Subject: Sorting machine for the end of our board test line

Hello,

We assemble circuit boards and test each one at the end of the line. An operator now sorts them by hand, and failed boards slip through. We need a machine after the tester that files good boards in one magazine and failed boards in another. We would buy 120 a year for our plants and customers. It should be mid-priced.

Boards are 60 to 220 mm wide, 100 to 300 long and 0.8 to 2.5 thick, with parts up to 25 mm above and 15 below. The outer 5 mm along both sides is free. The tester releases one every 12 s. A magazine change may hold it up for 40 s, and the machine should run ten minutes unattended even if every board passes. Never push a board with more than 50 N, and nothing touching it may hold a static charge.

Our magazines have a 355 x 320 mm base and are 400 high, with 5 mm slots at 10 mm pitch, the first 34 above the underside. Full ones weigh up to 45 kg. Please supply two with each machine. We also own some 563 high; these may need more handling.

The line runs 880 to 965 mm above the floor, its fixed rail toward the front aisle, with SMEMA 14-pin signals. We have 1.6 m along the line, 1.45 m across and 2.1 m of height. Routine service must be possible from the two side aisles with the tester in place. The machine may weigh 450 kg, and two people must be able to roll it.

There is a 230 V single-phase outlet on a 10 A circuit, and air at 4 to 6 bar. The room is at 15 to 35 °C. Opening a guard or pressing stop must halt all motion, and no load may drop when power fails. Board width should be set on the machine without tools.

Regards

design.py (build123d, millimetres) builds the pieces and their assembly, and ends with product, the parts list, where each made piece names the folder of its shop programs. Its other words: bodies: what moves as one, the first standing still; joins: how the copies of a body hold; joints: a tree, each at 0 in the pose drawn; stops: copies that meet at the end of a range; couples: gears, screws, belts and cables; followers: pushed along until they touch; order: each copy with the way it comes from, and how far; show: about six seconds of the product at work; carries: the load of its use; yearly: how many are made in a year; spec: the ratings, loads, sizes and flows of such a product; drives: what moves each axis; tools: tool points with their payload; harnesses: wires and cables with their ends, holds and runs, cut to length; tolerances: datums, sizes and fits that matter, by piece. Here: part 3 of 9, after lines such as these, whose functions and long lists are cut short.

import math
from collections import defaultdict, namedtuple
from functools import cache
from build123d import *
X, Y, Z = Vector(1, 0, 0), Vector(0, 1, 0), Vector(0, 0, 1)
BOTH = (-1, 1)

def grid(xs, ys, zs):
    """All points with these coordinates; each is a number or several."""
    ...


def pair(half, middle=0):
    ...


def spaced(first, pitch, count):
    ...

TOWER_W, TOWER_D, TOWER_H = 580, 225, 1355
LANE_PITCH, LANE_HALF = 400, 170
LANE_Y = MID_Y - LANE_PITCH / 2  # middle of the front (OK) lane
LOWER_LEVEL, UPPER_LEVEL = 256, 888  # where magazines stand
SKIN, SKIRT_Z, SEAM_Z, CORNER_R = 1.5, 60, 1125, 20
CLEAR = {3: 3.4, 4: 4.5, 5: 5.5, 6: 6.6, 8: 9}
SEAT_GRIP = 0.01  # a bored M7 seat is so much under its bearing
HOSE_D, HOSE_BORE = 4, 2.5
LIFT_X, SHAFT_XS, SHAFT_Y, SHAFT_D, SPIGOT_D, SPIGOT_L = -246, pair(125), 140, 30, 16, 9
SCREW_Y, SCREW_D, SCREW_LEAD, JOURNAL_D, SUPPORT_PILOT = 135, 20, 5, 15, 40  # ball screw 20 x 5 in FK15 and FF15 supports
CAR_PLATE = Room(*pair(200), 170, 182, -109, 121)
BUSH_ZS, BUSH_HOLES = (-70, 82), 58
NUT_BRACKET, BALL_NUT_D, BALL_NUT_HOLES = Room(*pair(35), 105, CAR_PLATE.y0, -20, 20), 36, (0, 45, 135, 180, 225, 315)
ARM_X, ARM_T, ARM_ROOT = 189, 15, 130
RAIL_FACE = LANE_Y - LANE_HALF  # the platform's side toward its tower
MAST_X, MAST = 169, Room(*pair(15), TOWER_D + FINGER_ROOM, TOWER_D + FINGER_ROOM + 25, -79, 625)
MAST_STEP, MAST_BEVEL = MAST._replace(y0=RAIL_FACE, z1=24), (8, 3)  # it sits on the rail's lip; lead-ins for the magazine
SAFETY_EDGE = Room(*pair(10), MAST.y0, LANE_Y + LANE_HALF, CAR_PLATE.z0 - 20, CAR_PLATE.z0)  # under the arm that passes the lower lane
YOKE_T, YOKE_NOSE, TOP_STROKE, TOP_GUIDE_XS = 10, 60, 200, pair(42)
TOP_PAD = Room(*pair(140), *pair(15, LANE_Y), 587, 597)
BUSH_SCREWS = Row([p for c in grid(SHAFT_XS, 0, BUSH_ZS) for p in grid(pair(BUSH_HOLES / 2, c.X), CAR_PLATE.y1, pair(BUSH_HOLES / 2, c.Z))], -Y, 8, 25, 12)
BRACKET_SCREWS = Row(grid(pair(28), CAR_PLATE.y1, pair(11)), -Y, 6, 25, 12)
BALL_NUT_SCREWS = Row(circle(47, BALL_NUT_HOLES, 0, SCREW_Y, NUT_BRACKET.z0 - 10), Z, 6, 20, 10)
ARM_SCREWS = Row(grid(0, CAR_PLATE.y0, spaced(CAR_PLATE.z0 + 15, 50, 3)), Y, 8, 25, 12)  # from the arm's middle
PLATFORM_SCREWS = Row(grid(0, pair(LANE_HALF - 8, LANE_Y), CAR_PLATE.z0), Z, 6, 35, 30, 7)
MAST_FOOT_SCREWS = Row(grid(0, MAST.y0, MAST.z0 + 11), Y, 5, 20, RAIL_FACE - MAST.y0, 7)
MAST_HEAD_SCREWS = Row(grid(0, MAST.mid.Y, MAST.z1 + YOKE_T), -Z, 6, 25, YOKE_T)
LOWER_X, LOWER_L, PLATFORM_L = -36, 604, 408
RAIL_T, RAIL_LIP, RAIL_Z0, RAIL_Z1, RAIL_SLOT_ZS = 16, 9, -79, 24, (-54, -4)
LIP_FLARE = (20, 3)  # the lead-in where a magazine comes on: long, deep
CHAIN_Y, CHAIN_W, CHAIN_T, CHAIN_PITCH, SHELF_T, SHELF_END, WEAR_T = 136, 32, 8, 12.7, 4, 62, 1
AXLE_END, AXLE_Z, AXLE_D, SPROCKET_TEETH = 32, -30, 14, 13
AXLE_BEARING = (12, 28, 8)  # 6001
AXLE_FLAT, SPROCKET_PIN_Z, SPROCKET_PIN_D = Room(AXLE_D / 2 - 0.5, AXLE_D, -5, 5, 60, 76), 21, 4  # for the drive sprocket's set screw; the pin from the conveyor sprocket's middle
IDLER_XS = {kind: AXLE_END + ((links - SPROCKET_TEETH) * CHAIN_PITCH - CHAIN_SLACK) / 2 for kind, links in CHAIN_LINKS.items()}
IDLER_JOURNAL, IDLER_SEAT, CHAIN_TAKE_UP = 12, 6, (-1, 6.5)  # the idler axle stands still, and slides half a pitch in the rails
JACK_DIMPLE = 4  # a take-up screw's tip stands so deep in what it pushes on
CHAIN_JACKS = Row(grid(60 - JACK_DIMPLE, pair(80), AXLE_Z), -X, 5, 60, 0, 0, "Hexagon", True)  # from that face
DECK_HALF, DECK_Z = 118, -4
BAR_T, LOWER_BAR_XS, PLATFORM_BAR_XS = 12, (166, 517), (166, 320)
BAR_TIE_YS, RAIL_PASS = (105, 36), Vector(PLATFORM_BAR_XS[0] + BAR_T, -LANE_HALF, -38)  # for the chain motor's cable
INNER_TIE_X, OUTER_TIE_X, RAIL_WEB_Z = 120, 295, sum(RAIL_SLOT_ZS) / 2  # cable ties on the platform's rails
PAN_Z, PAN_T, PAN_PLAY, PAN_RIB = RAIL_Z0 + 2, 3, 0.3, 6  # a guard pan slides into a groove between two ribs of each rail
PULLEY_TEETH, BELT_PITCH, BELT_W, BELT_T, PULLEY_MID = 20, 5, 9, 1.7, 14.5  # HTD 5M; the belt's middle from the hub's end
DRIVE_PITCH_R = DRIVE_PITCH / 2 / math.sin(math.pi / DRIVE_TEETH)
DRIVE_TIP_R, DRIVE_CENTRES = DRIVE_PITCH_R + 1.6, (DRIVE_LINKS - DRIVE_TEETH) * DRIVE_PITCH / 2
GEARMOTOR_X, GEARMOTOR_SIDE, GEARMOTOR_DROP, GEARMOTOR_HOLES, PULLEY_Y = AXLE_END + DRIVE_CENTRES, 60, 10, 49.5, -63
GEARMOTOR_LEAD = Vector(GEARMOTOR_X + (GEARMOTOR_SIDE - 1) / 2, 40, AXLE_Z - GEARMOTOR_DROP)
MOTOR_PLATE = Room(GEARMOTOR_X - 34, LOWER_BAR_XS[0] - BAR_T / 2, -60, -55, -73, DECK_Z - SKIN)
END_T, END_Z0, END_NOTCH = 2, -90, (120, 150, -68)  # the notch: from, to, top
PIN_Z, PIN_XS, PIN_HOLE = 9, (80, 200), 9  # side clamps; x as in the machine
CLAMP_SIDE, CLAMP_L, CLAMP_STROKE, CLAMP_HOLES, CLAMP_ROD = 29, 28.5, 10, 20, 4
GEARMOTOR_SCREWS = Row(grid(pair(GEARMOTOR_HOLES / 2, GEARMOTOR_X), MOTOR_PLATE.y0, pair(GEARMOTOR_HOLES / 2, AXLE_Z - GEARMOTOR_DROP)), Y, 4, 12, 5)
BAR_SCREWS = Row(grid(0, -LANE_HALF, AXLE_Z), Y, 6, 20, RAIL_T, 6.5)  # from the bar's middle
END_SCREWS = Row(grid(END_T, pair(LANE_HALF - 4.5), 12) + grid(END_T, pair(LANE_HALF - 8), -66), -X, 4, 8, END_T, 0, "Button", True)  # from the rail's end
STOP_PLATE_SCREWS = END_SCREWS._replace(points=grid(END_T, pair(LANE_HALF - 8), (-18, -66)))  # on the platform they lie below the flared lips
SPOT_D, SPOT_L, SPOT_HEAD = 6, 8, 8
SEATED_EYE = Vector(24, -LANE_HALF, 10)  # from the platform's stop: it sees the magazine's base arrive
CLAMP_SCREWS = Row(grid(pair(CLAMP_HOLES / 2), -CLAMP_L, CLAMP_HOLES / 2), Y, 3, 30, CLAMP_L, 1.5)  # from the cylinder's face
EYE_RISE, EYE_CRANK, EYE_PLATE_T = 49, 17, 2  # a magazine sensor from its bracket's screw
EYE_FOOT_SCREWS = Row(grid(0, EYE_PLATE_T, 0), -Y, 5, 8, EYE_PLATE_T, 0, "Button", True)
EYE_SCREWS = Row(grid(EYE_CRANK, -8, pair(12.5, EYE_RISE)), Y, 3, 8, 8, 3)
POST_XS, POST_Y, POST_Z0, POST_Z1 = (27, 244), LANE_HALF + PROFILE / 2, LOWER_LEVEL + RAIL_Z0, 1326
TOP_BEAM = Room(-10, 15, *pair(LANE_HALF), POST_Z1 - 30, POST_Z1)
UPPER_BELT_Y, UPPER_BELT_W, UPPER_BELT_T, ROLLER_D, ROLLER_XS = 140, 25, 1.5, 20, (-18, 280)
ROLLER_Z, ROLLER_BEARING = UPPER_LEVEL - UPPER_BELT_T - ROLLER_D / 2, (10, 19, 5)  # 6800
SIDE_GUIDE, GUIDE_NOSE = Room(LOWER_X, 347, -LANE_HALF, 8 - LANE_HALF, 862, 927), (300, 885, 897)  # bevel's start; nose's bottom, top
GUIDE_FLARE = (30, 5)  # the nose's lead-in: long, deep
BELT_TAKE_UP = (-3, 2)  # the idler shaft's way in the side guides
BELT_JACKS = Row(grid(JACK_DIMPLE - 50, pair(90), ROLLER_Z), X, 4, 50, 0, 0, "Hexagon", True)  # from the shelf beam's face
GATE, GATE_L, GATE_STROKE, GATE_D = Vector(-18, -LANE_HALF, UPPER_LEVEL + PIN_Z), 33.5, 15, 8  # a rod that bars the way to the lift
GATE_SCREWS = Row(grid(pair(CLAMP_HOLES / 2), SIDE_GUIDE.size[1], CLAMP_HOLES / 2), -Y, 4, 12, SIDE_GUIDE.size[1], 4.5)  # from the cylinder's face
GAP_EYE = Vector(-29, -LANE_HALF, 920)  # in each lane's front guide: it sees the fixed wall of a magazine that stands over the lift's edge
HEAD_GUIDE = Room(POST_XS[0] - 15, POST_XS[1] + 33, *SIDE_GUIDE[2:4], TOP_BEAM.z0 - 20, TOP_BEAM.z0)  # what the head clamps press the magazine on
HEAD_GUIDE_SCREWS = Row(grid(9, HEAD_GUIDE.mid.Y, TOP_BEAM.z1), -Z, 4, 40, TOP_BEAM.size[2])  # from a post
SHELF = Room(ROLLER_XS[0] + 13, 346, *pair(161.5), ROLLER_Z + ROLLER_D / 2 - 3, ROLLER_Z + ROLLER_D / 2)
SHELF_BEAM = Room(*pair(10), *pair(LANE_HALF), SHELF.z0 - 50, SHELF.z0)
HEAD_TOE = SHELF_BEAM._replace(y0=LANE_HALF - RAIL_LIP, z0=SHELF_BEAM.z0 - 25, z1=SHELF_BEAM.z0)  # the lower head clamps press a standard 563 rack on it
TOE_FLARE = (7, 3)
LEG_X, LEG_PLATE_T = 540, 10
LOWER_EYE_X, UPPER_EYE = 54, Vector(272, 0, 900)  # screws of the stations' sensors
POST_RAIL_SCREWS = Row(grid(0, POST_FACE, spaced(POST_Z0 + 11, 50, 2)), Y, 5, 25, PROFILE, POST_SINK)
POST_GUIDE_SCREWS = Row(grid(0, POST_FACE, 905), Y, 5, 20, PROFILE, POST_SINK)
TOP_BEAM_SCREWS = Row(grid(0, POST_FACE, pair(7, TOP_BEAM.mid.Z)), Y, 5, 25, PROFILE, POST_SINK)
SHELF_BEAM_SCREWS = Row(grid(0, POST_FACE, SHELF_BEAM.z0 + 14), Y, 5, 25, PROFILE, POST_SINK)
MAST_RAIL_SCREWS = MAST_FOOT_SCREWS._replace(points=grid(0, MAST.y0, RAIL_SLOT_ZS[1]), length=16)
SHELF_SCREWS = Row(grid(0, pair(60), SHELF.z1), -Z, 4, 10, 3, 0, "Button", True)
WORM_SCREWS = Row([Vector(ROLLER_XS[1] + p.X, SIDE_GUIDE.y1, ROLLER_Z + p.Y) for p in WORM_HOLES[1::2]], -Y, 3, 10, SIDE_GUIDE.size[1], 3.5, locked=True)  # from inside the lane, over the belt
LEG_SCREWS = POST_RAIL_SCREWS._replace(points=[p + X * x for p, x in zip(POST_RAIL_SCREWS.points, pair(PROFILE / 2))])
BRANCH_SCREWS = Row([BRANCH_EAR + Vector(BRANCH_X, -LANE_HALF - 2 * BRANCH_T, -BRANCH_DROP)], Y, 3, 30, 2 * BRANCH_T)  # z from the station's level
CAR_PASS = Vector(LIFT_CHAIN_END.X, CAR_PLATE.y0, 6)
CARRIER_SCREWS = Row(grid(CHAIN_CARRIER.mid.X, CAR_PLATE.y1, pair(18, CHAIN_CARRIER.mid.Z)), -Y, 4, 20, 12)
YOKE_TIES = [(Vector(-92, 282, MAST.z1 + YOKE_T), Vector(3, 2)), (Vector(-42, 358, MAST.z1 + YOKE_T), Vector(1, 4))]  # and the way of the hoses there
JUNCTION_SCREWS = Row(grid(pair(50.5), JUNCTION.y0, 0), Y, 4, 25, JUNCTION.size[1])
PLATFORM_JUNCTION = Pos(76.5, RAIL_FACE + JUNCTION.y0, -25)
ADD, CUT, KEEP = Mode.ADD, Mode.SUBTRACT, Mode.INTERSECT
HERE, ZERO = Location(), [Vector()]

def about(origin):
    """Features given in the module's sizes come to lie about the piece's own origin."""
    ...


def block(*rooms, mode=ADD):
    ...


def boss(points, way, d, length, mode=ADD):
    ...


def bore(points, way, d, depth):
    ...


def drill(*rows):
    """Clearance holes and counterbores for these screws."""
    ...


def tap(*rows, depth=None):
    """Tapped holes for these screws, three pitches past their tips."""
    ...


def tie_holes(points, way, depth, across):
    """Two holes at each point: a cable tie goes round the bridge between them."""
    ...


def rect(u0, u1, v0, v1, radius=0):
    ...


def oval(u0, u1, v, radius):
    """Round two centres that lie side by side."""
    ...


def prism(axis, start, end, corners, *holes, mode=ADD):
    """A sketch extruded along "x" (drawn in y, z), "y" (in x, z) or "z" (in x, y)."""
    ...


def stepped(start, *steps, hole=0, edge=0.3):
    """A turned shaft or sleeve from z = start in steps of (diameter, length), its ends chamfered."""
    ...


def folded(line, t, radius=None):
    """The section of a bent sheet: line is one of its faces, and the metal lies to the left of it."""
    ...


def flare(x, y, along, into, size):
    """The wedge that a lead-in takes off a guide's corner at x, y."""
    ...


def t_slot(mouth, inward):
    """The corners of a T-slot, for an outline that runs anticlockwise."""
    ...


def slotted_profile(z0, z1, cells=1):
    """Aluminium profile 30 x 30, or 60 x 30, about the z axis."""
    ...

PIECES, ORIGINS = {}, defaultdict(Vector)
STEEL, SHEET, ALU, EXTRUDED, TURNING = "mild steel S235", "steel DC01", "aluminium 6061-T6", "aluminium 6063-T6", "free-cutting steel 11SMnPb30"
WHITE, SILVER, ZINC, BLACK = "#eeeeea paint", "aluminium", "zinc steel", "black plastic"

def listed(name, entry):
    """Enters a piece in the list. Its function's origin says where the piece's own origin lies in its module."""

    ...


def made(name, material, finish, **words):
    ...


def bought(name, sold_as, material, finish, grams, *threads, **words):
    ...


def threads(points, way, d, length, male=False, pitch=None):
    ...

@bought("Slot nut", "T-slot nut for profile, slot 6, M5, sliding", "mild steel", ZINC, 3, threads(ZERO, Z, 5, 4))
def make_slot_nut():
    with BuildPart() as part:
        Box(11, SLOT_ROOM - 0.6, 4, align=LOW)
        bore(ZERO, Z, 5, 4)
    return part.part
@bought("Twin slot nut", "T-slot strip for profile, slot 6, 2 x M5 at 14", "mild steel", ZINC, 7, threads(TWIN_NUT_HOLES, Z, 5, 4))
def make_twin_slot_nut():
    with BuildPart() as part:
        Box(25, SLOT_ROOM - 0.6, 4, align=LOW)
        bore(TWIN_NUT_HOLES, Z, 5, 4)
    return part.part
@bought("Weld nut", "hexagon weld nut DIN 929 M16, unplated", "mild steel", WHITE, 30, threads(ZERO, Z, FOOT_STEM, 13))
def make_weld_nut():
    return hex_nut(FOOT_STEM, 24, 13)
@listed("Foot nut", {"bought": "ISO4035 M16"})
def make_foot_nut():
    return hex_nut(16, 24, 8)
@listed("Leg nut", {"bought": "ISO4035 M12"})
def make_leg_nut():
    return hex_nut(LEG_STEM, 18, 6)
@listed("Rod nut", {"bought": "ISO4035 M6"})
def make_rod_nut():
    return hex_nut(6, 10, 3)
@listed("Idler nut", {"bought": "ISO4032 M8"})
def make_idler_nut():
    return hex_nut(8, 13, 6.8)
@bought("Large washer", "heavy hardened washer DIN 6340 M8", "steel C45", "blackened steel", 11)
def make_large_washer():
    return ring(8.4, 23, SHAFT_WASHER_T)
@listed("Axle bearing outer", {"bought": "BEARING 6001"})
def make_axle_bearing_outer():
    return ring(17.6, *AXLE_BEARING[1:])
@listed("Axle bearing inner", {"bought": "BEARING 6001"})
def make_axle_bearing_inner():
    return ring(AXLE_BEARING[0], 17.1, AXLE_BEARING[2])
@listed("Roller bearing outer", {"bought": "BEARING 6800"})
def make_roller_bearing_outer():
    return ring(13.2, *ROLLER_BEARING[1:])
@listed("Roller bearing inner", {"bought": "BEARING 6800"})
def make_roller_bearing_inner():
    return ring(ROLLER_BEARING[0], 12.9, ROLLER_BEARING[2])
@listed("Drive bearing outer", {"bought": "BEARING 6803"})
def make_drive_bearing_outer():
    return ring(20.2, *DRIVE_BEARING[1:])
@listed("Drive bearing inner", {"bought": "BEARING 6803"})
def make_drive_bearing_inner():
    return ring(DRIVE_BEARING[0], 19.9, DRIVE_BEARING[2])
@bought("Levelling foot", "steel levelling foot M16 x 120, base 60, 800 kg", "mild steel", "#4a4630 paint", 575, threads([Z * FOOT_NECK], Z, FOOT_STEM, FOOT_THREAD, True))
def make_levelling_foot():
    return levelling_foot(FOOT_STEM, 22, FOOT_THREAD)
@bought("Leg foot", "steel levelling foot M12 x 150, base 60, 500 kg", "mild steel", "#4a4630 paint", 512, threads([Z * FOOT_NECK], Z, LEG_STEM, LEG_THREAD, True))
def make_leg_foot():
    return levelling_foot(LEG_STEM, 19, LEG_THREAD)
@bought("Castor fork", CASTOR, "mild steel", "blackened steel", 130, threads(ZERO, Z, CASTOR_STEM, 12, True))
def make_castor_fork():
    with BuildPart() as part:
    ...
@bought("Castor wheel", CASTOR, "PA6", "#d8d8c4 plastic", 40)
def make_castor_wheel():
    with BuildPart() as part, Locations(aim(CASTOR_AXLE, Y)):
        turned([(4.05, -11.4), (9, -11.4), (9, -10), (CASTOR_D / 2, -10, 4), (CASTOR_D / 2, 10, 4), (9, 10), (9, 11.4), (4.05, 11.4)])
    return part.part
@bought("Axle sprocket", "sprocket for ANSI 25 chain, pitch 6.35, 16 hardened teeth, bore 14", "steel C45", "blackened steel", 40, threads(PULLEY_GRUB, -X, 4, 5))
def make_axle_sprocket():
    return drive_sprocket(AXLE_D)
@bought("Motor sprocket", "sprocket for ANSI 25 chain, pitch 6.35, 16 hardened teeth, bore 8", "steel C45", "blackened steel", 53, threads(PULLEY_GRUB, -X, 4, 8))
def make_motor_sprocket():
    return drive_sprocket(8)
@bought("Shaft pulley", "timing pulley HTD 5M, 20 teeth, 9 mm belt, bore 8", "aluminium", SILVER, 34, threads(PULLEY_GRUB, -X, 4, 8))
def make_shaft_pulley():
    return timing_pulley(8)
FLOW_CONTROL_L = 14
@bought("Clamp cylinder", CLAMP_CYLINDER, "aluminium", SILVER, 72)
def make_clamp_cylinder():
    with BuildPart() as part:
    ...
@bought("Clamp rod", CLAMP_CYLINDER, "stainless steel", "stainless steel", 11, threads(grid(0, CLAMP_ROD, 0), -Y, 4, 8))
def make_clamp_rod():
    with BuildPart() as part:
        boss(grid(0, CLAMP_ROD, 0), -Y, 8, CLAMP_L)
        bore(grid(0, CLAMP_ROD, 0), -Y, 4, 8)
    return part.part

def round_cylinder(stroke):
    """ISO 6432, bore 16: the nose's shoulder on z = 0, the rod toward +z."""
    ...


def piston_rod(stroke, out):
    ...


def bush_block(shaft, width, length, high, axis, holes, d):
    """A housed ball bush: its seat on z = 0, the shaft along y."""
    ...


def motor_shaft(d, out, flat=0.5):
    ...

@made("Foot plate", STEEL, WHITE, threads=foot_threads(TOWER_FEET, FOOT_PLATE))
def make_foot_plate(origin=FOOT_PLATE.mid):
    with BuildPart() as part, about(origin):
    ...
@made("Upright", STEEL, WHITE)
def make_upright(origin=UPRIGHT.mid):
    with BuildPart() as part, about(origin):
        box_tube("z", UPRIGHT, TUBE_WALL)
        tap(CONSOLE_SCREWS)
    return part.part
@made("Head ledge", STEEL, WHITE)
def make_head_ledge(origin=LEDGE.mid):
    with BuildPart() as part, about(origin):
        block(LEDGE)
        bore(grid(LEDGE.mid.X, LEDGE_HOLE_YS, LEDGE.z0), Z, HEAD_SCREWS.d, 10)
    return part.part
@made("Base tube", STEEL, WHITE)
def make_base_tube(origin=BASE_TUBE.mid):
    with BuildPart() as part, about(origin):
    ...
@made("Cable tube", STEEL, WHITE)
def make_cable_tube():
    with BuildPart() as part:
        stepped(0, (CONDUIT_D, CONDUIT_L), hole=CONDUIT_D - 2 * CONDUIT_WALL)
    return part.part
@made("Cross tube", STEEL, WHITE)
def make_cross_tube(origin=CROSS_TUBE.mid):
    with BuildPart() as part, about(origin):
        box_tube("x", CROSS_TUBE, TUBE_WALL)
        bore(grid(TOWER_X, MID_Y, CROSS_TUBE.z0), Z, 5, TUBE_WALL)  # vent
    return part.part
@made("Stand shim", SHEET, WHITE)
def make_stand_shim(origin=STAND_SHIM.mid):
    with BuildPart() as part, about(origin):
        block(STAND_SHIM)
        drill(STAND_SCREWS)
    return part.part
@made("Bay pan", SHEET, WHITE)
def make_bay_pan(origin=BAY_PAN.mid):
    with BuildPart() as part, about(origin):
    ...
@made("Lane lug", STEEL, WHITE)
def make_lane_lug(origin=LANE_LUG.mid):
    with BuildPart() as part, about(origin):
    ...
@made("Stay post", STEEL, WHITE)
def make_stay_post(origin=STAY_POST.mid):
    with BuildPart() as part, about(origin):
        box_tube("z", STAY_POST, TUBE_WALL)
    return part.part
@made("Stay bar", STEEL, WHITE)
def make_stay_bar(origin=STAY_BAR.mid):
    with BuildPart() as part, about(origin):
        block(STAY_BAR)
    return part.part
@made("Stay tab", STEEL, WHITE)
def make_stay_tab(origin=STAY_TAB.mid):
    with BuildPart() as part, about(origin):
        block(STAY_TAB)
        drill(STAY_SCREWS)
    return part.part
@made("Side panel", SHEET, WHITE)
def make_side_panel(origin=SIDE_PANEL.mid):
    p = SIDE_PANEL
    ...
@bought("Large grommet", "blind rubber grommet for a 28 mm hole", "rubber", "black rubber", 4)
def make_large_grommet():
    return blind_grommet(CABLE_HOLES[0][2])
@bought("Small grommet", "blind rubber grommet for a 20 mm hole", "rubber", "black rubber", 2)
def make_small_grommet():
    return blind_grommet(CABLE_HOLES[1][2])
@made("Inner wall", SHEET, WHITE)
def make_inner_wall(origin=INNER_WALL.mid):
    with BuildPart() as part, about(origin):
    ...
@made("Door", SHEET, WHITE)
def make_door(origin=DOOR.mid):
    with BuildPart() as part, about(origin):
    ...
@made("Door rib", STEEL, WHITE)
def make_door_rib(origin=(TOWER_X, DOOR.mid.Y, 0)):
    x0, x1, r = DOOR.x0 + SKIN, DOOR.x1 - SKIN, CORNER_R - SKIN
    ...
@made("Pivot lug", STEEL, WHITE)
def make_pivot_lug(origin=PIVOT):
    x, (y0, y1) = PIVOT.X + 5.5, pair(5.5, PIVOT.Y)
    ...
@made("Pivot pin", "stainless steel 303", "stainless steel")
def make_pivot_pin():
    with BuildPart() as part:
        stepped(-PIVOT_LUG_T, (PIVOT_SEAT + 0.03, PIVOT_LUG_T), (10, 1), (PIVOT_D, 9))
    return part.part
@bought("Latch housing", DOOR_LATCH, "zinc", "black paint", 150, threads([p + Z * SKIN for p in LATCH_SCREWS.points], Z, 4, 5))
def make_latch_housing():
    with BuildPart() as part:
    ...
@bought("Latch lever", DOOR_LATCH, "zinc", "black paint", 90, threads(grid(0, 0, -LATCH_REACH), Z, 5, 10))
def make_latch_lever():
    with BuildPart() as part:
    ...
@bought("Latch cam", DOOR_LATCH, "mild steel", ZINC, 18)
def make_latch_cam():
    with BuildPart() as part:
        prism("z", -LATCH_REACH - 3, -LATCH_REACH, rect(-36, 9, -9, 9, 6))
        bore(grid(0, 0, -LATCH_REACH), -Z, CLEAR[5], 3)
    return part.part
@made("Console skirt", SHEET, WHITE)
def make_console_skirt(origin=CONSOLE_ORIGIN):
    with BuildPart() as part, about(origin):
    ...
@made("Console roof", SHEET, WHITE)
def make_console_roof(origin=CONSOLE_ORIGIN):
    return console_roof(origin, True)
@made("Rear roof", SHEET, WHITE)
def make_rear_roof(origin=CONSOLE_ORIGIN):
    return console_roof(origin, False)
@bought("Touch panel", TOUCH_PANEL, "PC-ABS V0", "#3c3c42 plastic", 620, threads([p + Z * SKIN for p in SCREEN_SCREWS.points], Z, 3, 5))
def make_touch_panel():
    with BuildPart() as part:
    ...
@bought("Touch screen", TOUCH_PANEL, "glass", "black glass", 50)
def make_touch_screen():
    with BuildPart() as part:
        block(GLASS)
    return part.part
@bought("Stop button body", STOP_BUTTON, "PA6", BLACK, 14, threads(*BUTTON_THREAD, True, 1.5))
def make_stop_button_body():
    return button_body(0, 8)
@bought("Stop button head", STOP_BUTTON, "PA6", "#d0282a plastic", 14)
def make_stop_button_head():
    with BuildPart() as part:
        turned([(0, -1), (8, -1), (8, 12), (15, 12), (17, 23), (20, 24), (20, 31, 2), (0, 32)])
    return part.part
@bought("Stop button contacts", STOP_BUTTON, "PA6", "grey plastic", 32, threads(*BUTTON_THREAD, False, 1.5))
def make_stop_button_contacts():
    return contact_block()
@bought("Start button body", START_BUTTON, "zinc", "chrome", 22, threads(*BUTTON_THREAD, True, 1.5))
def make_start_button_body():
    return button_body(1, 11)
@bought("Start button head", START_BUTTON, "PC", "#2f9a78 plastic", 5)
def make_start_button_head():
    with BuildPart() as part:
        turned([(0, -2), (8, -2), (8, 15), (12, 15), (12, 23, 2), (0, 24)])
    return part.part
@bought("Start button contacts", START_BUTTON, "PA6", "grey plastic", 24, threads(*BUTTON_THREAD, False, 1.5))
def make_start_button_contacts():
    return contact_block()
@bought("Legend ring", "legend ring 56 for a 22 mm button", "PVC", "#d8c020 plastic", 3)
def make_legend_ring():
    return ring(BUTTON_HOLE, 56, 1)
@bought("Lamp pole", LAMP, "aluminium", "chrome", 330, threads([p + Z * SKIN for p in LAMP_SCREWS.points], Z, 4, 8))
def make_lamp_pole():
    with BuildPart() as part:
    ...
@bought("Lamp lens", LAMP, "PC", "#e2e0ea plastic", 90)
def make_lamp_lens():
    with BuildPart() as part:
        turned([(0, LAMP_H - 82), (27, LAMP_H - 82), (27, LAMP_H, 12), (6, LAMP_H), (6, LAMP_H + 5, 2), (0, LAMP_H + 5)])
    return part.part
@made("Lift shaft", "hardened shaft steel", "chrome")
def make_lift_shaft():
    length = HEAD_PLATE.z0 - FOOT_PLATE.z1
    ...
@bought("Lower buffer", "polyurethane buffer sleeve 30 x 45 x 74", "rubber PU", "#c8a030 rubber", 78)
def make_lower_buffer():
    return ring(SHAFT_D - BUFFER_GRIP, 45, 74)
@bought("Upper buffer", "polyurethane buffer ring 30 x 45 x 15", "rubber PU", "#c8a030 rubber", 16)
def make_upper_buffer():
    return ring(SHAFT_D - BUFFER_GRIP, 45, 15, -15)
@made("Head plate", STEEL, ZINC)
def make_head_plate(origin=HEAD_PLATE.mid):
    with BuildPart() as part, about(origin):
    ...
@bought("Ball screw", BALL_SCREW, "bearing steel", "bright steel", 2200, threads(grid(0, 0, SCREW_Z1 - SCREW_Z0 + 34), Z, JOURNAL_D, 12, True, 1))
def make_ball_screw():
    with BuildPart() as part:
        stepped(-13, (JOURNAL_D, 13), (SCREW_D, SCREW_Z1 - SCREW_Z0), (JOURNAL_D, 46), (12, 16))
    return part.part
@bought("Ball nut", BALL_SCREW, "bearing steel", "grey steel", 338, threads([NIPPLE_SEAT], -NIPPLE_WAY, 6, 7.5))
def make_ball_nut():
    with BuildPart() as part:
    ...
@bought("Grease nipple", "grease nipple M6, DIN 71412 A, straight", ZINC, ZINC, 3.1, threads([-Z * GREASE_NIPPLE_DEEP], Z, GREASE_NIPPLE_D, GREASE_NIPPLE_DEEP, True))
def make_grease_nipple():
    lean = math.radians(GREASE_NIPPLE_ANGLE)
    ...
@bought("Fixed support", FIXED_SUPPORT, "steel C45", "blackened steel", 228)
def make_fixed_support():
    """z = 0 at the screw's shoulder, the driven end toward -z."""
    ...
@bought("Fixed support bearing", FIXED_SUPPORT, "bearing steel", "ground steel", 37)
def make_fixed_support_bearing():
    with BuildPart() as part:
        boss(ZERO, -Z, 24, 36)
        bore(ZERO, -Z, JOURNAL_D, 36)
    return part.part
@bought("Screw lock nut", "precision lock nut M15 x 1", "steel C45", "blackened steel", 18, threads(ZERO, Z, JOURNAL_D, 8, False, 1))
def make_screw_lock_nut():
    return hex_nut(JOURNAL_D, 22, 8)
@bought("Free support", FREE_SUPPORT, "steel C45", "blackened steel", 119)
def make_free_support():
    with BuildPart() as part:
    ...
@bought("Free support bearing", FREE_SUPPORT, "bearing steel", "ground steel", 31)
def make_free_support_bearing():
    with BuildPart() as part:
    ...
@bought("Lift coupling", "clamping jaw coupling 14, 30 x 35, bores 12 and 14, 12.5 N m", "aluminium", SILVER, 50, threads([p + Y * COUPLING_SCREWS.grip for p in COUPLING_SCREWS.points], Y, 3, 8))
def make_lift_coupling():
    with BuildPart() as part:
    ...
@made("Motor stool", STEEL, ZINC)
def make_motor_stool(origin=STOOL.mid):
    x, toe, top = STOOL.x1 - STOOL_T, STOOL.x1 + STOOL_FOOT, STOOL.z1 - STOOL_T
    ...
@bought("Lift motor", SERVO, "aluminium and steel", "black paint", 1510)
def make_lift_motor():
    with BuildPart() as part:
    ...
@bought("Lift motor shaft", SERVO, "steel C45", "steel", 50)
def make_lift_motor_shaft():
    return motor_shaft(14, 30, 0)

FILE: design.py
@made("Car plate", ALU, SILVER)
def make_car_plate(origin=CAR_PLATE.mid):
    with BuildPart() as part, about(origin):
        block(CAR_PLATE)
        drill(BUSH_SCREWS, BRACKET_SCREWS, CARRIER_SCREWS)
        bore([CAR_PASS], Y, 22, CAR_PLATE.size[1])
        with Locations(*grid(pair(ARM_X), 0, 0)):
            drill(ARM_SCREWS)
    return part.part


@bought("Lift bush", "housed linear ball bush 30, block 78 x 72 x 59.5, 1570 N", "aluminium", SILVER, 735, threads(grid(pair(BUSH_HOLES / 2), pair(BUSH_HOLES / 2), 0), Z, 8, 18))
def make_lift_bush():
    return bush_block(SHAFT_D, 78, 72, 59.5, CAR_PLATE.y0 - SHAFT_Y, BUSH_HOLES, 8)


@made("Nut bracket", ALU, SILVER)
def make_nut_bracket(origin=NUT_BRACKET.mid):
    with BuildPart() as part, about(origin):
        block(NUT_BRACKET)
        bore(grid(0, SCREW_Y, NUT_BRACKET.z0), Z, BALL_NUT_D, NUT_BRACKET.size[2])
        tap(BRACKET_SCREWS, BALL_NUT_SCREWS)
    return part.part


@made("Lift arm", STEEL, "dark grey paint")
def make_lift_arm(origin=(0, CAR_PLATE.y1, CAR_PLATE.z0)):
    (y0, z0), y1 = origin[1:], LANE_Y + LANE_HALF
    with BuildPart() as part, about(origin):
        prism("x", *pair(ARM_T / 2), [(y0, z0), (y1, z0), (y1, RAIL_Z0), (TOWER_D + 4, RAIL_Z0, 6), (y0 + 25, z0 + ARM_ROOT, 4), (y0, z0 + ARM_ROOT)])
        tap(ARM_SCREWS)
        drill(PLATFORM_SCREWS)
    return part.part


@bought("Safety edge", "self-adhesive safety edge 20 x 20, 357 long, two break contacts, trips at 2 mm, 12 mm overtravel, with an M8 lead for each contact", "rubber EPDM", "black rubber", 70)
def make_safety_edge(origin=SAFETY_EDGE.mid):
    e = SAFETY_EDGE
    with BuildPart() as part, about(origin):
        prism("y", e.y0, e.y1, [(e.x0, e.z0, 6), (e.x1, e.z0, 6), (e.x1, e.z1), (e.x0, e.z1)])
    return part.part


@made("Clamp mast", EXTRUDED, "#3a3a38 anodised aluminium")
def make_clamp_mast(origin=MAST.mid):
    with BuildPart() as part, about(origin):
        block(MAST)
        for x, along in ((MAST.x0, 1), (MAST.x1, -1)):
            prism("z", MAST.z0, MAST.z1, flare(x, MAST.y1, along, -1, MAST_BEVEL), mode=CUT)
        block(MAST_STEP, mode=CUT)
        tap(MAST_HEAD_SCREWS)
        drill(MAST_RAIL_SCREWS, MAST_FOOT_SCREWS)
    return part.part


@made("Clamp yoke", ALU, SILVER)
def make_clamp_yoke(origin=(0, LANE_Y, MAST.z1)):
    """Like its masts, it passes the console and the upper station with room for fingers."""
    inner, outer = pair(MAST.x1, MAST_X)
    half = [(inner, RAIL_FACE, 5), (inner, MAST.y0, 2), (outer, MAST.y0, 2), (outer, RAIL_FACE + 30, 3), (YOKE_NOSE, RAIL_FACE + 60, 20), (YOKE_NOSE, LANE_Y + 25, 10)]
    with BuildPart() as part, about(origin):
        prism("z", MAST.z1, MAST.z1 + YOKE_T, half + [(-x, y, r) for x, y, r in half[::-1]])
        bore(grid(0, LANE_Y, MAST.z1), Z, 16, YOKE_T)  # M16 x 1.5 for the cylinder's nose
        bore(grid(TOP_GUIDE_XS, LANE_Y, MAST.z1), Z, 12, YOKE_T)
        for p, along in YOKE_TIES:
            tie_holes([p], -Z, YOKE_T, Z.cross(along).normalized())
        with Locations(*grid(pair(MAST_X), 0, 0)):
            drill(MAST_HEAD_SCREWS)
    return part.part


TOP_CYLINDER, TOP_ROD_OUT = "round air cylinder 16 x 200, magnetic piston, flow controls, 121 N at 6 bar", MAST.z1 + YOKE_T - TOP_PAD.z0 - 1


@bought("Top cylinder", TOP_CYLINDER, "stainless steel", "stainless steel", 150, threads(ZERO, Z, 16, 12, True, 1.5))
def make_top_cylinder():
    return round_cylinder(TOP_STROKE)


@bought("Top cylinder rod", TOP_CYLINDER, "stainless steel", "chrome", 62, threads(grid(0, 0, TOP_ROD_OUT), -Z, 6, 16, True))
def make_top_cylinder_rod():
    return piston_rod(TOP_STROKE, TOP_ROD_OUT)


@bought("Flanged bush", "sintered bronze flanged bush 8 x 12 x 12, flange 16 x 2", "sintered bronze", "bronze", 7)
def make_flanged_bush():
    with BuildPart() as part:
        stepped(-10, (12.03, 10), (16, 2), hole=8.05)
    return part.part


@made("Top pad", ALU, SILVER, threads=threads(grid((0, *TOP_GUIDE_XS), 0, 5), -Z, 6, 10))
def make_top_pad(origin=TOP_PAD.mid):
    with BuildPart() as part, about(origin):
        block(TOP_PAD)
        bore(grid((0, *TOP_GUIDE_XS), LANE_Y, TOP_PAD.z0), Z, 6, 10)
    return part.part


@made("Pad facing", "rubber NBR", "black rubber")
def make_pad_facing():
    with BuildPart() as part:
        block((TOP_PAD.x0, TOP_PAD.x1, *pair(TOP_PAD.size[1] / 2), -2, 0))
    return part.part


@made("Top guide rod", "stainless steel 303", "stainless steel", threads=threads(ZERO, -Z, 6, 9, True))
def make_top_guide_rod():
    with BuildPart() as part:
        stepped(-9, (6, 9), (8, TOP_STROKE + 45))
    return part.part


# ======================================================================== Chain conveyors


def lip_flares(kind):
    """A platform's rail serves either lift, and so has a lead-in at each end."""
    return [flare(x, RAIL_LIP - LANE_HALF, along, -1, LIP_FLARE) for x, along in [(0, 1)] + [(PLATFORM_L, -1)] * (kind == "Platform")]


def idler_slot(kind):
    return grid([IDLER_XS[kind] + way for way in CHAIN_TAKE_UP], RAIL_T - LANE_HALF, AXLE_Z)


def conveyor_rail(origin, kind, length, bar_xs, pin_xs, arm_xs=(), tie_x=None, passes=(), leg_screws=LEG_SCREWS):
    """The front rail: a guide lip, two T-slots outside, a shelf for the chain's wear strip, and the guard pan's groove."""
    y, over, bed = -LANE_HALF, PAN_Z + PAN_T + PAN_PLAY, -CHAIN_T - WEAR_T
    ribs = [(y + RAIL_T + out, z) for out, z in ((PAN_RIB, RAIL_Z0), (PAN_RIB, PAN_Z), (0, PAN_Z), (0, over), (PAN_RIB, over), (PAN_RIB, over + 2), (0, over + 2))]
    shelf = [(y + RAIL_T, -CHAIN_T - SHELF_T), (CHAIN_W / 2 - CHAIN_Y, -CHAIN_T - SHELF_T), (CHAIN_W / 2 - CHAIN_Y, bed), (y + RAIL_LIP, bed)]
    slots = [c for z in RAIL_SLOT_ZS[::-1] for c in t_slot((y, z), (1, 0))]
    axle = grid(AXLE_END, y + RAIL_T, AXLE_Z)
    with BuildPart() as part, about(origin):
        prism("x", 0, length, [(y, RAIL_Z0), *ribs, *shelf, (y + RAIL_LIP, RAIL_Z1, 2), (y, RAIL_Z1, 1), *slots])
        block(*[(*pair(SHELF_END, x), y + RAIL_T, 0, RAIL_Z0, 0) for x in (0, length)], mode=CUT)
        for wedge in lip_flares(kind):
            prism("z", bed, RAIL_Z1, wedge, mode=CUT)
        bore(axle, -Y, AXLE_BEARING[1] - SEAT_GRIP, AXLE_BEARING[2])
        bore(axle, -Y, 20, AXLE_BEARING[2] + 1)
        prism("y", y + RAIL_T - IDLER_SEAT, y + RAIL_T, oval(*[p.X for p in idler_slot(kind)], AXLE_Z, IDLER_JOURNAL / 2), mode=CUT)
        with Locations(*grid(bar_xs, 0, 0)):
            drill(BAR_SCREWS)
        with Locations(*grid(pin_xs, y, PIN_Z)):
            bore(ZERO, Y, PIN_HOLE, RAIL_LIP)
            tap(CLAMP_SCREWS, depth=RAIL_LIP)
        if arm_xs:
            with Locations(Pos(length, 0), Rot(0, 0, 180)):
                tap(STOP_PLATE_SCREWS)
            if passes:
                bore(passes, Y, 10, RAIL_T)
                with Locations((length / 2, -LANE_Y)):
                    with Locations(*grid(pair(MAST_X), 0, 0)):
                        tap(MAST_FOOT_SCREWS, depth=RAIL_T)
                    with Locations(PLATFORM_JUNCTION):
                        tap(JUNCTION_SCREWS)
            else:
                bore(grid((SEATED_EYE.X, length - SEATED_EYE.X), y, SEATED_EYE.Z), Y, SPOT_D, RAIL_LIP)
            with Locations(*grid(arm_xs, -LANE_Y, 0)):
                tap(PLATFORM_SCREWS)
            tie_holes(grid(tie_x, y, RAIL_WEB_Z), Y, RAIL_T, Z if passes else X)
        else:
            with Locations((length, 0)):
                tap(END_SCREWS)
            with Locations((-LOWER_X, 0)):
                tap(BRANCH_SCREWS)
                for row, xs in ((POST_RAIL_SCREWS, POST_XS), (leg_screws, LEG_X)):
                    with Locations(*grid(xs, 0, -LOWER_LEVEL)):
                        tap(row, depth=RAIL_T)
    return part.part


LOWER_RAIL = "Lower", LOWER_L, LOWER_BAR_XS, [x - LOWER_X for x in PIN_XS]


@made("Lower front rail", EXTRUDED, SILVER)
def make_lower_front_rail(origin=(LOWER_L / 2, -LANE_HALF, 0)):
    return conveyor_rail(origin, *LOWER_RAIL)


@made("Lower rear rail", EXTRUDED, SILVER)
def make_lower_rear_rail(origin=(LOWER_L / 2, LANE_HALF, 0)):
    """Its leg is the front one turned round, so that the screws lie on the other diagonal."""
    leg_screws = LEG_SCREWS._replace(points=[Vector(-p.X, p.Y, p.Z) for p in LEG_SCREWS.points])
    return mirror(conveyor_rail(ORIGINS["Lower front rail"], *LOWER_RAIL, leg_screws=leg_screws), Plane.XZ)


PLATFORM_RAIL = ("Platform", PLATFORM_L, PLATFORM_BAR_XS, [PLATFORM_L / 2], pair(ARM_X, PLATFORM_L / 2))


@made("Platform inner rail", EXTRUDED, SILVER)
def make_platform_inner_rail(origin=(PLATFORM_L / 2, -LANE_HALF, 0)):
    return conveyor_rail(origin, *PLATFORM_RAIL, INNER_TIE_X, [RAIL_PASS])


@made("Platform outer rail", EXTRUDED, SILVER)
def make_platform_outer_rail(origin=(PLATFORM_L / 2, LANE_HALF, 0)):
    return mirror(conveyor_rail((PLATFORM_L / 2, -LANE_HALF, 0), *PLATFORM_RAIL, OUTER_TIE_X), Plane.XZ)


def wear_strip(length):
    with BuildPart() as part:
        block((SHELF_END, length - SHELF_END, *pair(CHAIN_W / 2), -CHAIN_T - WEAR_T, -CHAIN_T))
    return part.part


@bought("Lower wear strip", "self-adhesive antistatic slide tape 32 x 1, 480 long", "UHMW-PE", BLACK, 14)
def make_lower_wear_strip():
    return wear_strip(LOWER_L)

@bought("Platform wear strip", "self-adhesive antistatic slide tape 32 x 1, 284 long", "UHMW-PE", BLACK, 8.5)
def make_platform_wear_strip():
    return wear_strip(PLATFORM_L)


def dimples(row):
    """For the tips of these take-up screws."""
    bore([p + row.way * (row.length - JACK_DIMPLE) for p in row.points], row.way, CLEAR[row.d], JACK_DIMPLE)


def deck_sheet(length):
    """Its end is folded down, and widens to guard the chains where they turn."""
    prism("y", *pair(DECK_HALF), folded([(0, RAIL_Z0), (0, DECK_Z - SKIN), (length, DECK_Z - SKIN)], SKIN))
    prism("x", -SKIN, 0, rect(*pair(LANE_HALF - RAIL_T - 1), RAIL_Z0, -CHAIN_T - SHELF_T, 2))


@made("Lower deck", SHEET, WHITE)
def make_lower_deck(origin=(LOWER_L / 2, 0, DECK_Z)):
    with BuildPart() as part, about(origin):
        deck_sheet(LOWER_L + END_T)
        prism("z", DECK_Z - SKIN, DECK_Z, oval(LOWER_L - 28, LOWER_L - 12, -18, 4), mode=CUT)  # sensor window
    return part.part


@made("Platform deck", SHEET, "dark grey paint")
def make_platform_deck(origin=(PLATFORM_L / 2, 0, DECK_Z)):
    with BuildPart() as part, about(origin):
        deck_sheet(PLATFORM_L)
        bore([Vector(0, p.Y, p.Z) for p in CHAIN_JACKS.points], -X, 14, SKIN)  # to reach the take-up screws
    return part.part


def guard_pan(length):
    prism("z", PAN_Z, PAN_Z + PAN_T, rect(0, length - PAN_PLAY, *pair(LANE_HALF - RAIL_T - PAN_PLAY / 2), 4))


@made("Lower guard pan", "PC ESD", "#55565e plastic")
def make_lower_guard_pan(origin=(LOWER_L / 2, 0, PAN_Z)):
    with BuildPart() as part, about(origin):
        guard_pan(LOWER_L)
        prism("z", PAN_Z, PAN_Z + PAN_T, oval(-5, GEARMOTOR_LEAD.X + 32, GEARMOTOR_LEAD.Y, 4.5), mode=CUT)  # it slides past the motor's lead
    return part.part


@made("Platform guard pan", "PC ESD", "#55565e plastic")
def make_platform_guard_pan(origin=(PLATFORM_L / 2, 0, PAN_Z)):
    with BuildPart() as part, about(origin):
        guard_pan(PLATFORM_L)
    return part.part


@made("Deck bar", STEEL, WHITE)
def make_deck_bar(origin=(0, 0, AXLE_Z)):
    half = [(LANE_HALF - RAIL_T, AXLE_Z - 10), (LANE_HALF - RAIL_T, -CHAIN_T - SHELF_T), (DECK_HALF - 2, -CHAIN_T - SHELF_T), (DECK_HALF - 2, DECK_Z - SKIN)]
    with BuildPart() as part, about(origin):
        prism("x", *pair(BAR_T / 2), half + [(-y, z) for y, z in half[::-1]])
        with Locations(HERE, Rot(0, 0, 180)):
            tap(BAR_SCREWS)
            bore(grid(-BAR_T / 2, BAR_TIE_YS, AXLE_Z), X, 8, BAR_T)  # for cable ties
        with Locations((BAR_T / 2, 0)):
            dimples(CHAIN_JACKS)
    return part.part


@made("Gearmotor plate", STEEL, WHITE)
def make_gearmotor_plate(origin=MOTOR_PLATE.mid):
    with BuildPart() as part, about(origin):
        block(MOTOR_PLATE)
        bore(grid(GEARMOTOR_X, MOTOR_PLATE.y0, AXLE_Z), Y, 28, 5)
        for p in GEARMOTOR_SCREWS.points:  # slots to tension the drive chain
            prism("y", MOTOR_PLATE.y0, MOTOR_PLATE.y1, oval(*pair(1, p.X), p.Z, CLEAR[GEARMOTOR_SCREWS.d] / 2), mode=CUT)
    return part.part


GEARMOTOR = "DC gear motor 60 frame, 24 V 20 W, 1:75, 40 rpm, 3 N m, screw terminals"
GEARMOTOR_TAPS = grid(pair(GEARMOTOR_HOLES / 2), pair(GEARMOTOR_HOLES / 2, -GEARMOTOR_DROP), 0)


@bought("Chain motor", GEARMOTOR, "aluminium and steel", "dark grey paint", 1100, threads(GEARMOTOR_TAPS, -Z, GEARMOTOR_SCREWS.d, 10))
def make_chain_motor():
    with BuildPart() as part:
        prism("z", -41, 0, rect(*pair(GEARMOTOR_SIDE / 2), *pair(GEARMOTOR_SIDE / 2, -GEARMOTOR_DROP), 4))
        boss(grid(0, -GEARMOTOR_DROP, -41), -Z, GEARMOTOR_SIDE - 1, 75)
        boss(ZERO, Z, 24, 3)
        bore(GEARMOTOR_TAPS, -Z, GEARMOTOR_SCREWS.d, 10)
        bore(grid(0, 0, -12), Z, 8.1, 15)
    return part.part


@bought("Chain motor shaft", GEARMOTOR, "steel C45", "steel", 17)
def make_chain_motor_shaft():
    return motor_shaft(8, 32)


@bought("Drive chain", "roller chain ANSI 25, pitch 6.35, 36 links with a spring-clip connecting link, greased, 640 N", "steel C45", "grey steel", 32)
def make_drive_chain():
    """One closed band with a channel for the teeth"""
    with BuildPart() as part:
        prism("z", *pair(4, PULLEY_MID), *[oval(0, DRIVE_CENTRES, 0, r) for r in pair(-2.9, DRIVE_PITCH_R)])
        prism("z", *pair(1.6, PULLEY_MID), oval(0, DRIVE_CENTRES, 0, DRIVE_TIP_R), mode=CUT)
    return part.part


@made("Chain axle", "steel C45", "bright steel")
def make_chain_axle():
    journal, half = (AXLE_BEARING[0] + 0.01, AXLE_BEARING[2]), LANE_HALF - RAIL_T
    with BuildPart() as part:
        stepped(-half - journal[1], journal, (AXLE_D - 0.03, 2 * half), journal)
        block(AXLE_FLAT, mode=CUT)
        bore(grid(AXLE_D / 2, 0, pair(CHAIN_Y - SPROCKET_PIN_Z)), -X, SPROCKET_PIN_D, AXLE_D)
    return part.part


IDLER_HALF = LANE_HALF - RAIL_T - CHAIN_Y  # an idler sprocket runs between the axle's shoulder and the rail


@made("Idler axle", "stainless steel 303", "stainless steel")
def make_idler_axle():
    journal = (IDLER_JOURNAL - 0.05, 2 * IDLER_HALF + IDLER_SEAT - 0.2)
    with BuildPart() as part:
        stepped(IDLER_HALF - CHAIN_Y - journal[1], journal, (AXLE_D, 2 * (CHAIN_Y - IDLER_HALF)), journal)
        bore([Vector(AXLE_D / 2, 0, p.Y) for p in CHAIN_JACKS.points], -X, CHAIN_JACKS.d, AXLE_D)
    return part.part


SPROCKET_R = -AXLE_Z - CHAIN_T


def sprocket_teeth():
    with PolarLocations(SPROCKET_R, SPROCKET_TEETH):
        prism("z", -3, 3, [(-1, -3), (4, -1), (4, 1), (-1, 3)])


@bought("Sprocket", "sprocket for plastic chain, pitch 12.7, 13 teeth, bore 14, cross hole 4", "PA6", BLACK, 55)
def make_sprocket():
    with BuildPart() as part:
        stepped(-15, (2 * SPROCKET_R, 30), (24, 12), hole=AXLE_D)
        sprocket_teeth()
        bore(grid(12, 0, SPROCKET_PIN_Z), -X, SPROCKET_PIN_D, 24)
    return part.part


@listed("Sprocket pin", {"bought": "ISO2338 4x24"})
def make_sprocket_pin():
    with BuildPart() as part:
        stepped(0, (SPROCKET_PIN_D, 24))
    return part.part


@bought("Idler sprocket", "self-lubricating idler sprocket for plastic chain, pitch 12.7, 13 teeth, running bore 12", "PA6", BLACK, 52)
def make_idler_sprocket():
    hub = (20, IDLER_HALF - 15.15)
    with BuildPart() as part:
        stepped(-15 - hub[1], hub, (2 * SPROCKET_R, 30), hub, hole=IDLER_JOURNAL + 0.1)
        sprocket_teeth()
    return part.part


def plastic_chain(kind):
    """One closed band: the links' seams are grooves, their tooth pockets one channel"""
    ends, r = (AXLE_END, IDLER_XS[kind]), -AXLE_Z
    with BuildPart() as part:
        prism("y", *pair(CHAIN_W / 2), oval(*ends, AXLE_Z, r), oval(*ends, AXLE_Z, r - CHAIN_T))
        prism("y", -3.5, 3.5, oval(*ends, AXLE_Z, r - 3.5), mode=CUT)
        with Locations(*grid(spaced(AXLE_END + 3, CHAIN_PITCH, int((ends[1] - ends[0]) / CHAIN_PITCH)), 0, 0)):
            Box(2.5, CHAIN_W, 3, mode=CUT)
    return part.part


@bought("Lower chain", "antistatic plastic conveyor chain, pitch 12.7, 32 wide, 97 links", "acetal (POM)", BLACK, 380)
def make_lower_chain():
    return plastic_chain("Lower")


@bought("Platform chain", "antistatic plastic conveyor chain, pitch 12.7, 32 wide, 66 links", "acetal (POM)", BLACK, 260)
def make_platform_chain():
    return plastic_chain("Platform")


def end_plate(screws, notch=None):
    """Its two ears stop the magazine."""
    half = [(LANE_HALF, END_Z0, 2), (LANE_HALF, RAIL_Z1, 2), (LANE_HALF - 18, RAIL_Z1, 2), (LANE_HALF - 18, DECK_Z - SKIN, 2)]
    with BuildPart() as part:
        prism("x", 0, END_T, half + [(-y, z, r) for y, z, r in half[::-1]])
        drill(screws)
        if notch:
            prism("x", 0, END_T, rect(*notch[:2], 2 * END_Z0, notch[2], 8), mode=CUT)
    return part.part


@made("End plate", SHEET, WHITE)
def make_end_plate():
    return end_plate(END_SCREWS, END_NOTCH)


@made("Platform end plate", SHEET, WHITE)
def make_platform_end_plate():
    return end_plate(STOP_PLATE_SCREWS)


@made("Clamp nose", "acetal (POM)", BLACK, threads=threads(ZERO, -Z, 4, 7, True))
def make_clamp_nose():
    with BuildPart() as part:
        stepped(-7, (4, 7), (8, 4))
    return part.part


def lead_notch(x):
    """The sensor's lead is slipped in from the side."""
    prism("y", 0, EYE_PLATE_T, oval(x, x + 12, EYE_RISE, 3.5), mode=CUT)


@made("Sensor bracket", "stainless steel 304", "stainless steel")
def make_sensor_bracket():
    x0, x1 = pair(9, EYE_CRANK)
    with BuildPart() as part:
        prism("y", 0, EYE_PLATE_T, [(-9, -9, 2), (9, -9, 2), (9, 29), (x1, 29, 2), (x1, EYE_RISE + 18, 2), (x0, EYE_RISE + 18, 2), (x0, 38), (-9, 26, 2)])
        drill(EYE_FOOT_SCREWS)
        tap(EYE_SCREWS)
        lead_notch(EYE_CRANK)
    return part.part


@made("Sensor strap", "stainless steel 304", "stainless steel")
def make_sensor_strap():
    with BuildPart() as part:
        prism("y", 0, EYE_PLATE_T, rect(-9, 9, -9, EYE_RISE + 18, 2))
        drill(EYE_FOOT_SCREWS)
        lead_notch(0)
        with Locations((-EYE_CRANK, 0)):
            tap(EYE_SCREWS)
    return part.part


@bought("Magazine sensor", "flat photoelectric sensor 18 x 36 x 8, background suppression, 5 to 300 mm on black, PNP 24 V", "ABS", BLACK, 12)
def make_magazine_sensor(origin=(EYE_CRANK, 0, EYE_RISE)):
    """Set to 270: the movable wall is 234 away at the narrowest board, the lane's far side 323."""
    with BuildPart() as part, about(origin):
        prism("y", -8, 0, rect(*pair(9, EYE_CRANK), *pair(18, EYE_RISE), 2))
        drill(EYE_SCREWS)
        bore(grid(EYE_CRANK, -8, pair(4, EYE_RISE)), Y, 6, 0.5)  # lenses
        boss(grid(EYE_CRANK, 0, EYE_RISE), Y, 6, EYE_PLATE_T)  # lead outlet
    return part.part


# ======================================================================== Cage, upper station and legs


@made("Cage post", EXTRUDED, SILVER)
def make_cage_post(origin=(0, -POST_Y, POST_Z0)):
    with BuildPart() as part, about(origin):
        with Locations((0, -POST_Y)):
            slotted_profile(POST_Z0, POST_Z1)
        drill(POST_RAIL_SCREWS, POST_GUIDE_SCREWS, TOP_BEAM_SCREWS, SHELF_BEAM_SCREWS)
    return part.part


@made("Top beam", ALU, SILVER)
def make_top_beam(origin=TOP_BEAM.mid):
    with BuildPart() as part, about(origin):
        block(TOP_BEAM)
        with Locations(HERE, Rot(0, 0, 180)):
            tap(TOP_BEAM_SCREWS)
        with Locations((0, 0), (0, -2 * HEAD_GUIDE.mid.Y)):
            drill(HEAD_GUIDE_SCREWS)
    return part.part


HEAD_FLARES = [flare(x, HEAD_GUIDE.y1, along, -1, LIP_FLARE) for x, along in ((HEAD_GUIDE.x0, 1), (HEAD_GUIDE.x1, -1))]


@made("Head guide", ALU, SILVER)
def make_head_guide(origin=HEAD_GUIDE.mid):
    with BuildPart() as part, about(origin):
        block(HEAD_GUIDE)
        for wedge in HEAD_FLARES:
            prism("z", HEAD_GUIDE.z0, HEAD_GUIDE.z1, wedge, mode=CUT)
        with Locations(*grid(POST_XS, 0, 0)):
            tap(HEAD_GUIDE_SCREWS)
    return part.part


TOE_FLARES = [flare(x, HEAD_TOE.y0, along, 1, TOE_FLARE) for x, along in ((HEAD_TOE.x0, 1), (HEAD_TOE.x1, -1))]


@made("Shelf beam", ALU, SILVER)
def make_shelf_beam(origin=SHELF_BEAM.mid):
    with BuildPart() as part, about(origin):
        block(SHELF_BEAM, HEAD_TOE)
        for wedge in TOE_FLARES:
            prism("z", HEAD_TOE.z0, HEAD_TOE.z1, wedge, mode=CUT)
        tap(SHELF_SCREWS)
        with Locations(HERE, Rot(0, 0, 180)):
            block(SHELF_BEAM._replace(y0=UPPER_BELT_Y - 17, z0=SIDE_GUIDE.z0), mode=CUT)  # room for guide and belt
            tap(SHELF_BEAM_SCREWS)
            with Locations((SHELF_BEAM.x0, 0)):
                dimples(BELT_JACKS)
    return part.part


@made("Shelf", "aluminium 5052-H32", SILVER)
def make_shelf(origin=SHELF.mid):
    with BuildPart() as part, about(origin):
        block(SHELF)
        for side in BOTH:
            prism("z", SHELF.z0, SHELF.z1, rect(*pair(13, ROLLER_XS[1]), *pair(32, side * (UPPER_BELT_Y + 10)), 2), mode=CUT)
        with Locations(*grid(POST_XS, 0, 0)):
            drill(SHELF_SCREWS)
    return part.part


NOSE_FLARE = flare(SIDE_GUIDE.x1, SIDE_GUIDE.y1, -1, -1, GUIDE_FLARE)


@made("Side guide", ALU, SILVER)
def make_side_guide(origin=SIDE_GUIDE.mid):
    g, (bevel, chin, nose) = SIDE_GUIDE, GUIDE_NOSE
    with BuildPart() as part, about(origin):
        prism("y", g.y0, g.y1, [(g.x0, g.z0), (bevel + 6, g.z0, 2), (bevel + 6, chin, 4), (g.x1, chin), (g.x1, nose), (bevel, g.z1), (g.x0, g.z1)])
        prism("z", g.z0, g.z1, NOSE_FLARE, mode=CUT)
        prism("y", g.y0, g.y1, oval(*[ROLLER_XS[0] + way for way in BELT_TAKE_UP], ROLLER_Z, ROLLER_BEARING[0] / 2 + 0.1), mode=CUT)
        bore(grid(ROLLER_XS[1], g.y0, ROLLER_Z), Y, ROLLER_BEARING[1] - SEAT_GRIP, 8)
        bore([GAP_EYE], Y, SPOT_D, 8)
        with Locations(GATE):
            bore(ZERO, Y, GATE_D + 0.5, 8)
            drill(GATE_SCREWS)
        drill(WORM_SCREWS)
        with Locations(*grid(POST_XS, 0, 0)):
            tap(POST_GUIDE_SCREWS)
        with Locations(*grid(PIN_XS, g.y0, UPPER_LEVEL + PIN_Z)):
            bore(ZERO, Y, PIN_HOLE, 8)
            tap(CLAMP_SCREWS, depth=8)
        bore([UPPER_EYE + Y * g.y0], Y, EYE_FOOT_SCREWS.d, 8)
        with Locations((0, 0, UPPER_LEVEL)):
            tap(BRANCH_SCREWS, depth=8)
    return part.part


@made("Rear side guide", ALU, SILVER)
def make_rear_side_guide(origin=SIDE_GUIDE.mid - Y * 2 * SIDE_GUIDE.mid.Y):
    return mirror(make_side_guide(), Plane.XZ)


GATE_CYLINDER = "compact stopper air cylinder 16 x 15, single-acting, rod held out by its spring, for 4 mm hose"
GATE_PORT = Vector(0, -8, -CLAMP_SIDE / 2 - FLOW_CONTROL_L)


@bought("Gate cylinder", GATE_CYLINDER, "aluminium", SILVER, 76, threads([p + GATE_SCREWS.way * GATE_SCREWS.grip for p in GATE_SCREWS.points], -Y, GATE_SCREWS.d, 11))
def make_gate_cylinder():
    with BuildPart() as part:
        prism("y", -GATE_L, 0, rect(*pair(CLAMP_SIDE / 2), *pair(CLAMP_SIDE / 2), 3))
        tap(GATE_SCREWS, depth=11)
        bore(ZERO, -Y, GATE_D + 0.1, GATE_L - 4)
        with Locations(GATE_PORT):
            stepped(0, (8, 4), (10, 8), (8, FLOW_CONTROL_L - 12), edge=0.2)
            bore(ZERO, Z, HOSE_BORE, 10)
    return part.part


@bought("Gate rod", GATE_CYLINDER, "stainless steel", "stainless steel", 14)
def make_gate_rod():
    with BuildPart() as part:
        boss(grid(0, SIDE_GUIDE.size[1] + GATE_STROKE - 0.5, 0), -Y, GATE_D, GATE_L + 3.5)
    return part.part


ROLLER_GRUB, ROLLER_SEAT, ROLLER_L, WORM_SHAFT = grid(6, 0, 158.5), 11.5, UPPER_BELT_W + 5, 6


@made("Roller shaft", "stainless steel 303", "stainless steel")
def make_roller_shaft():
    shoulder, half = UPPER_BELT_Y - ROLLER_L / 2, ROLLER_BEARING[2] - SIDE_GUIDE.y1
    end = [(ROLLER_BEARING[0] + 0.01, ROLLER_BEARING[2]), (ROLLER_SEAT + 0.03, -SIDE_GUIDE.y1 - shoulder)]
    with BuildPart() as part:
        stepped(-half, *end, (12, 2 * shoulder), *end[::-1])
        seats = part.edges().filter_by(GeomType.CIRCLE).group_by(SortBy.RADIUS)[-2].sort_by(Axis.Z)
        chamfer([seats[0], seats[-1]], 0.3)  # lead-ins for the rollers
        bore(grid(0, 0, half), -Z, WORM_SHAFT, 14)
        bore(ROLLER_GRUB, -X, 3, 6)
    return part.part
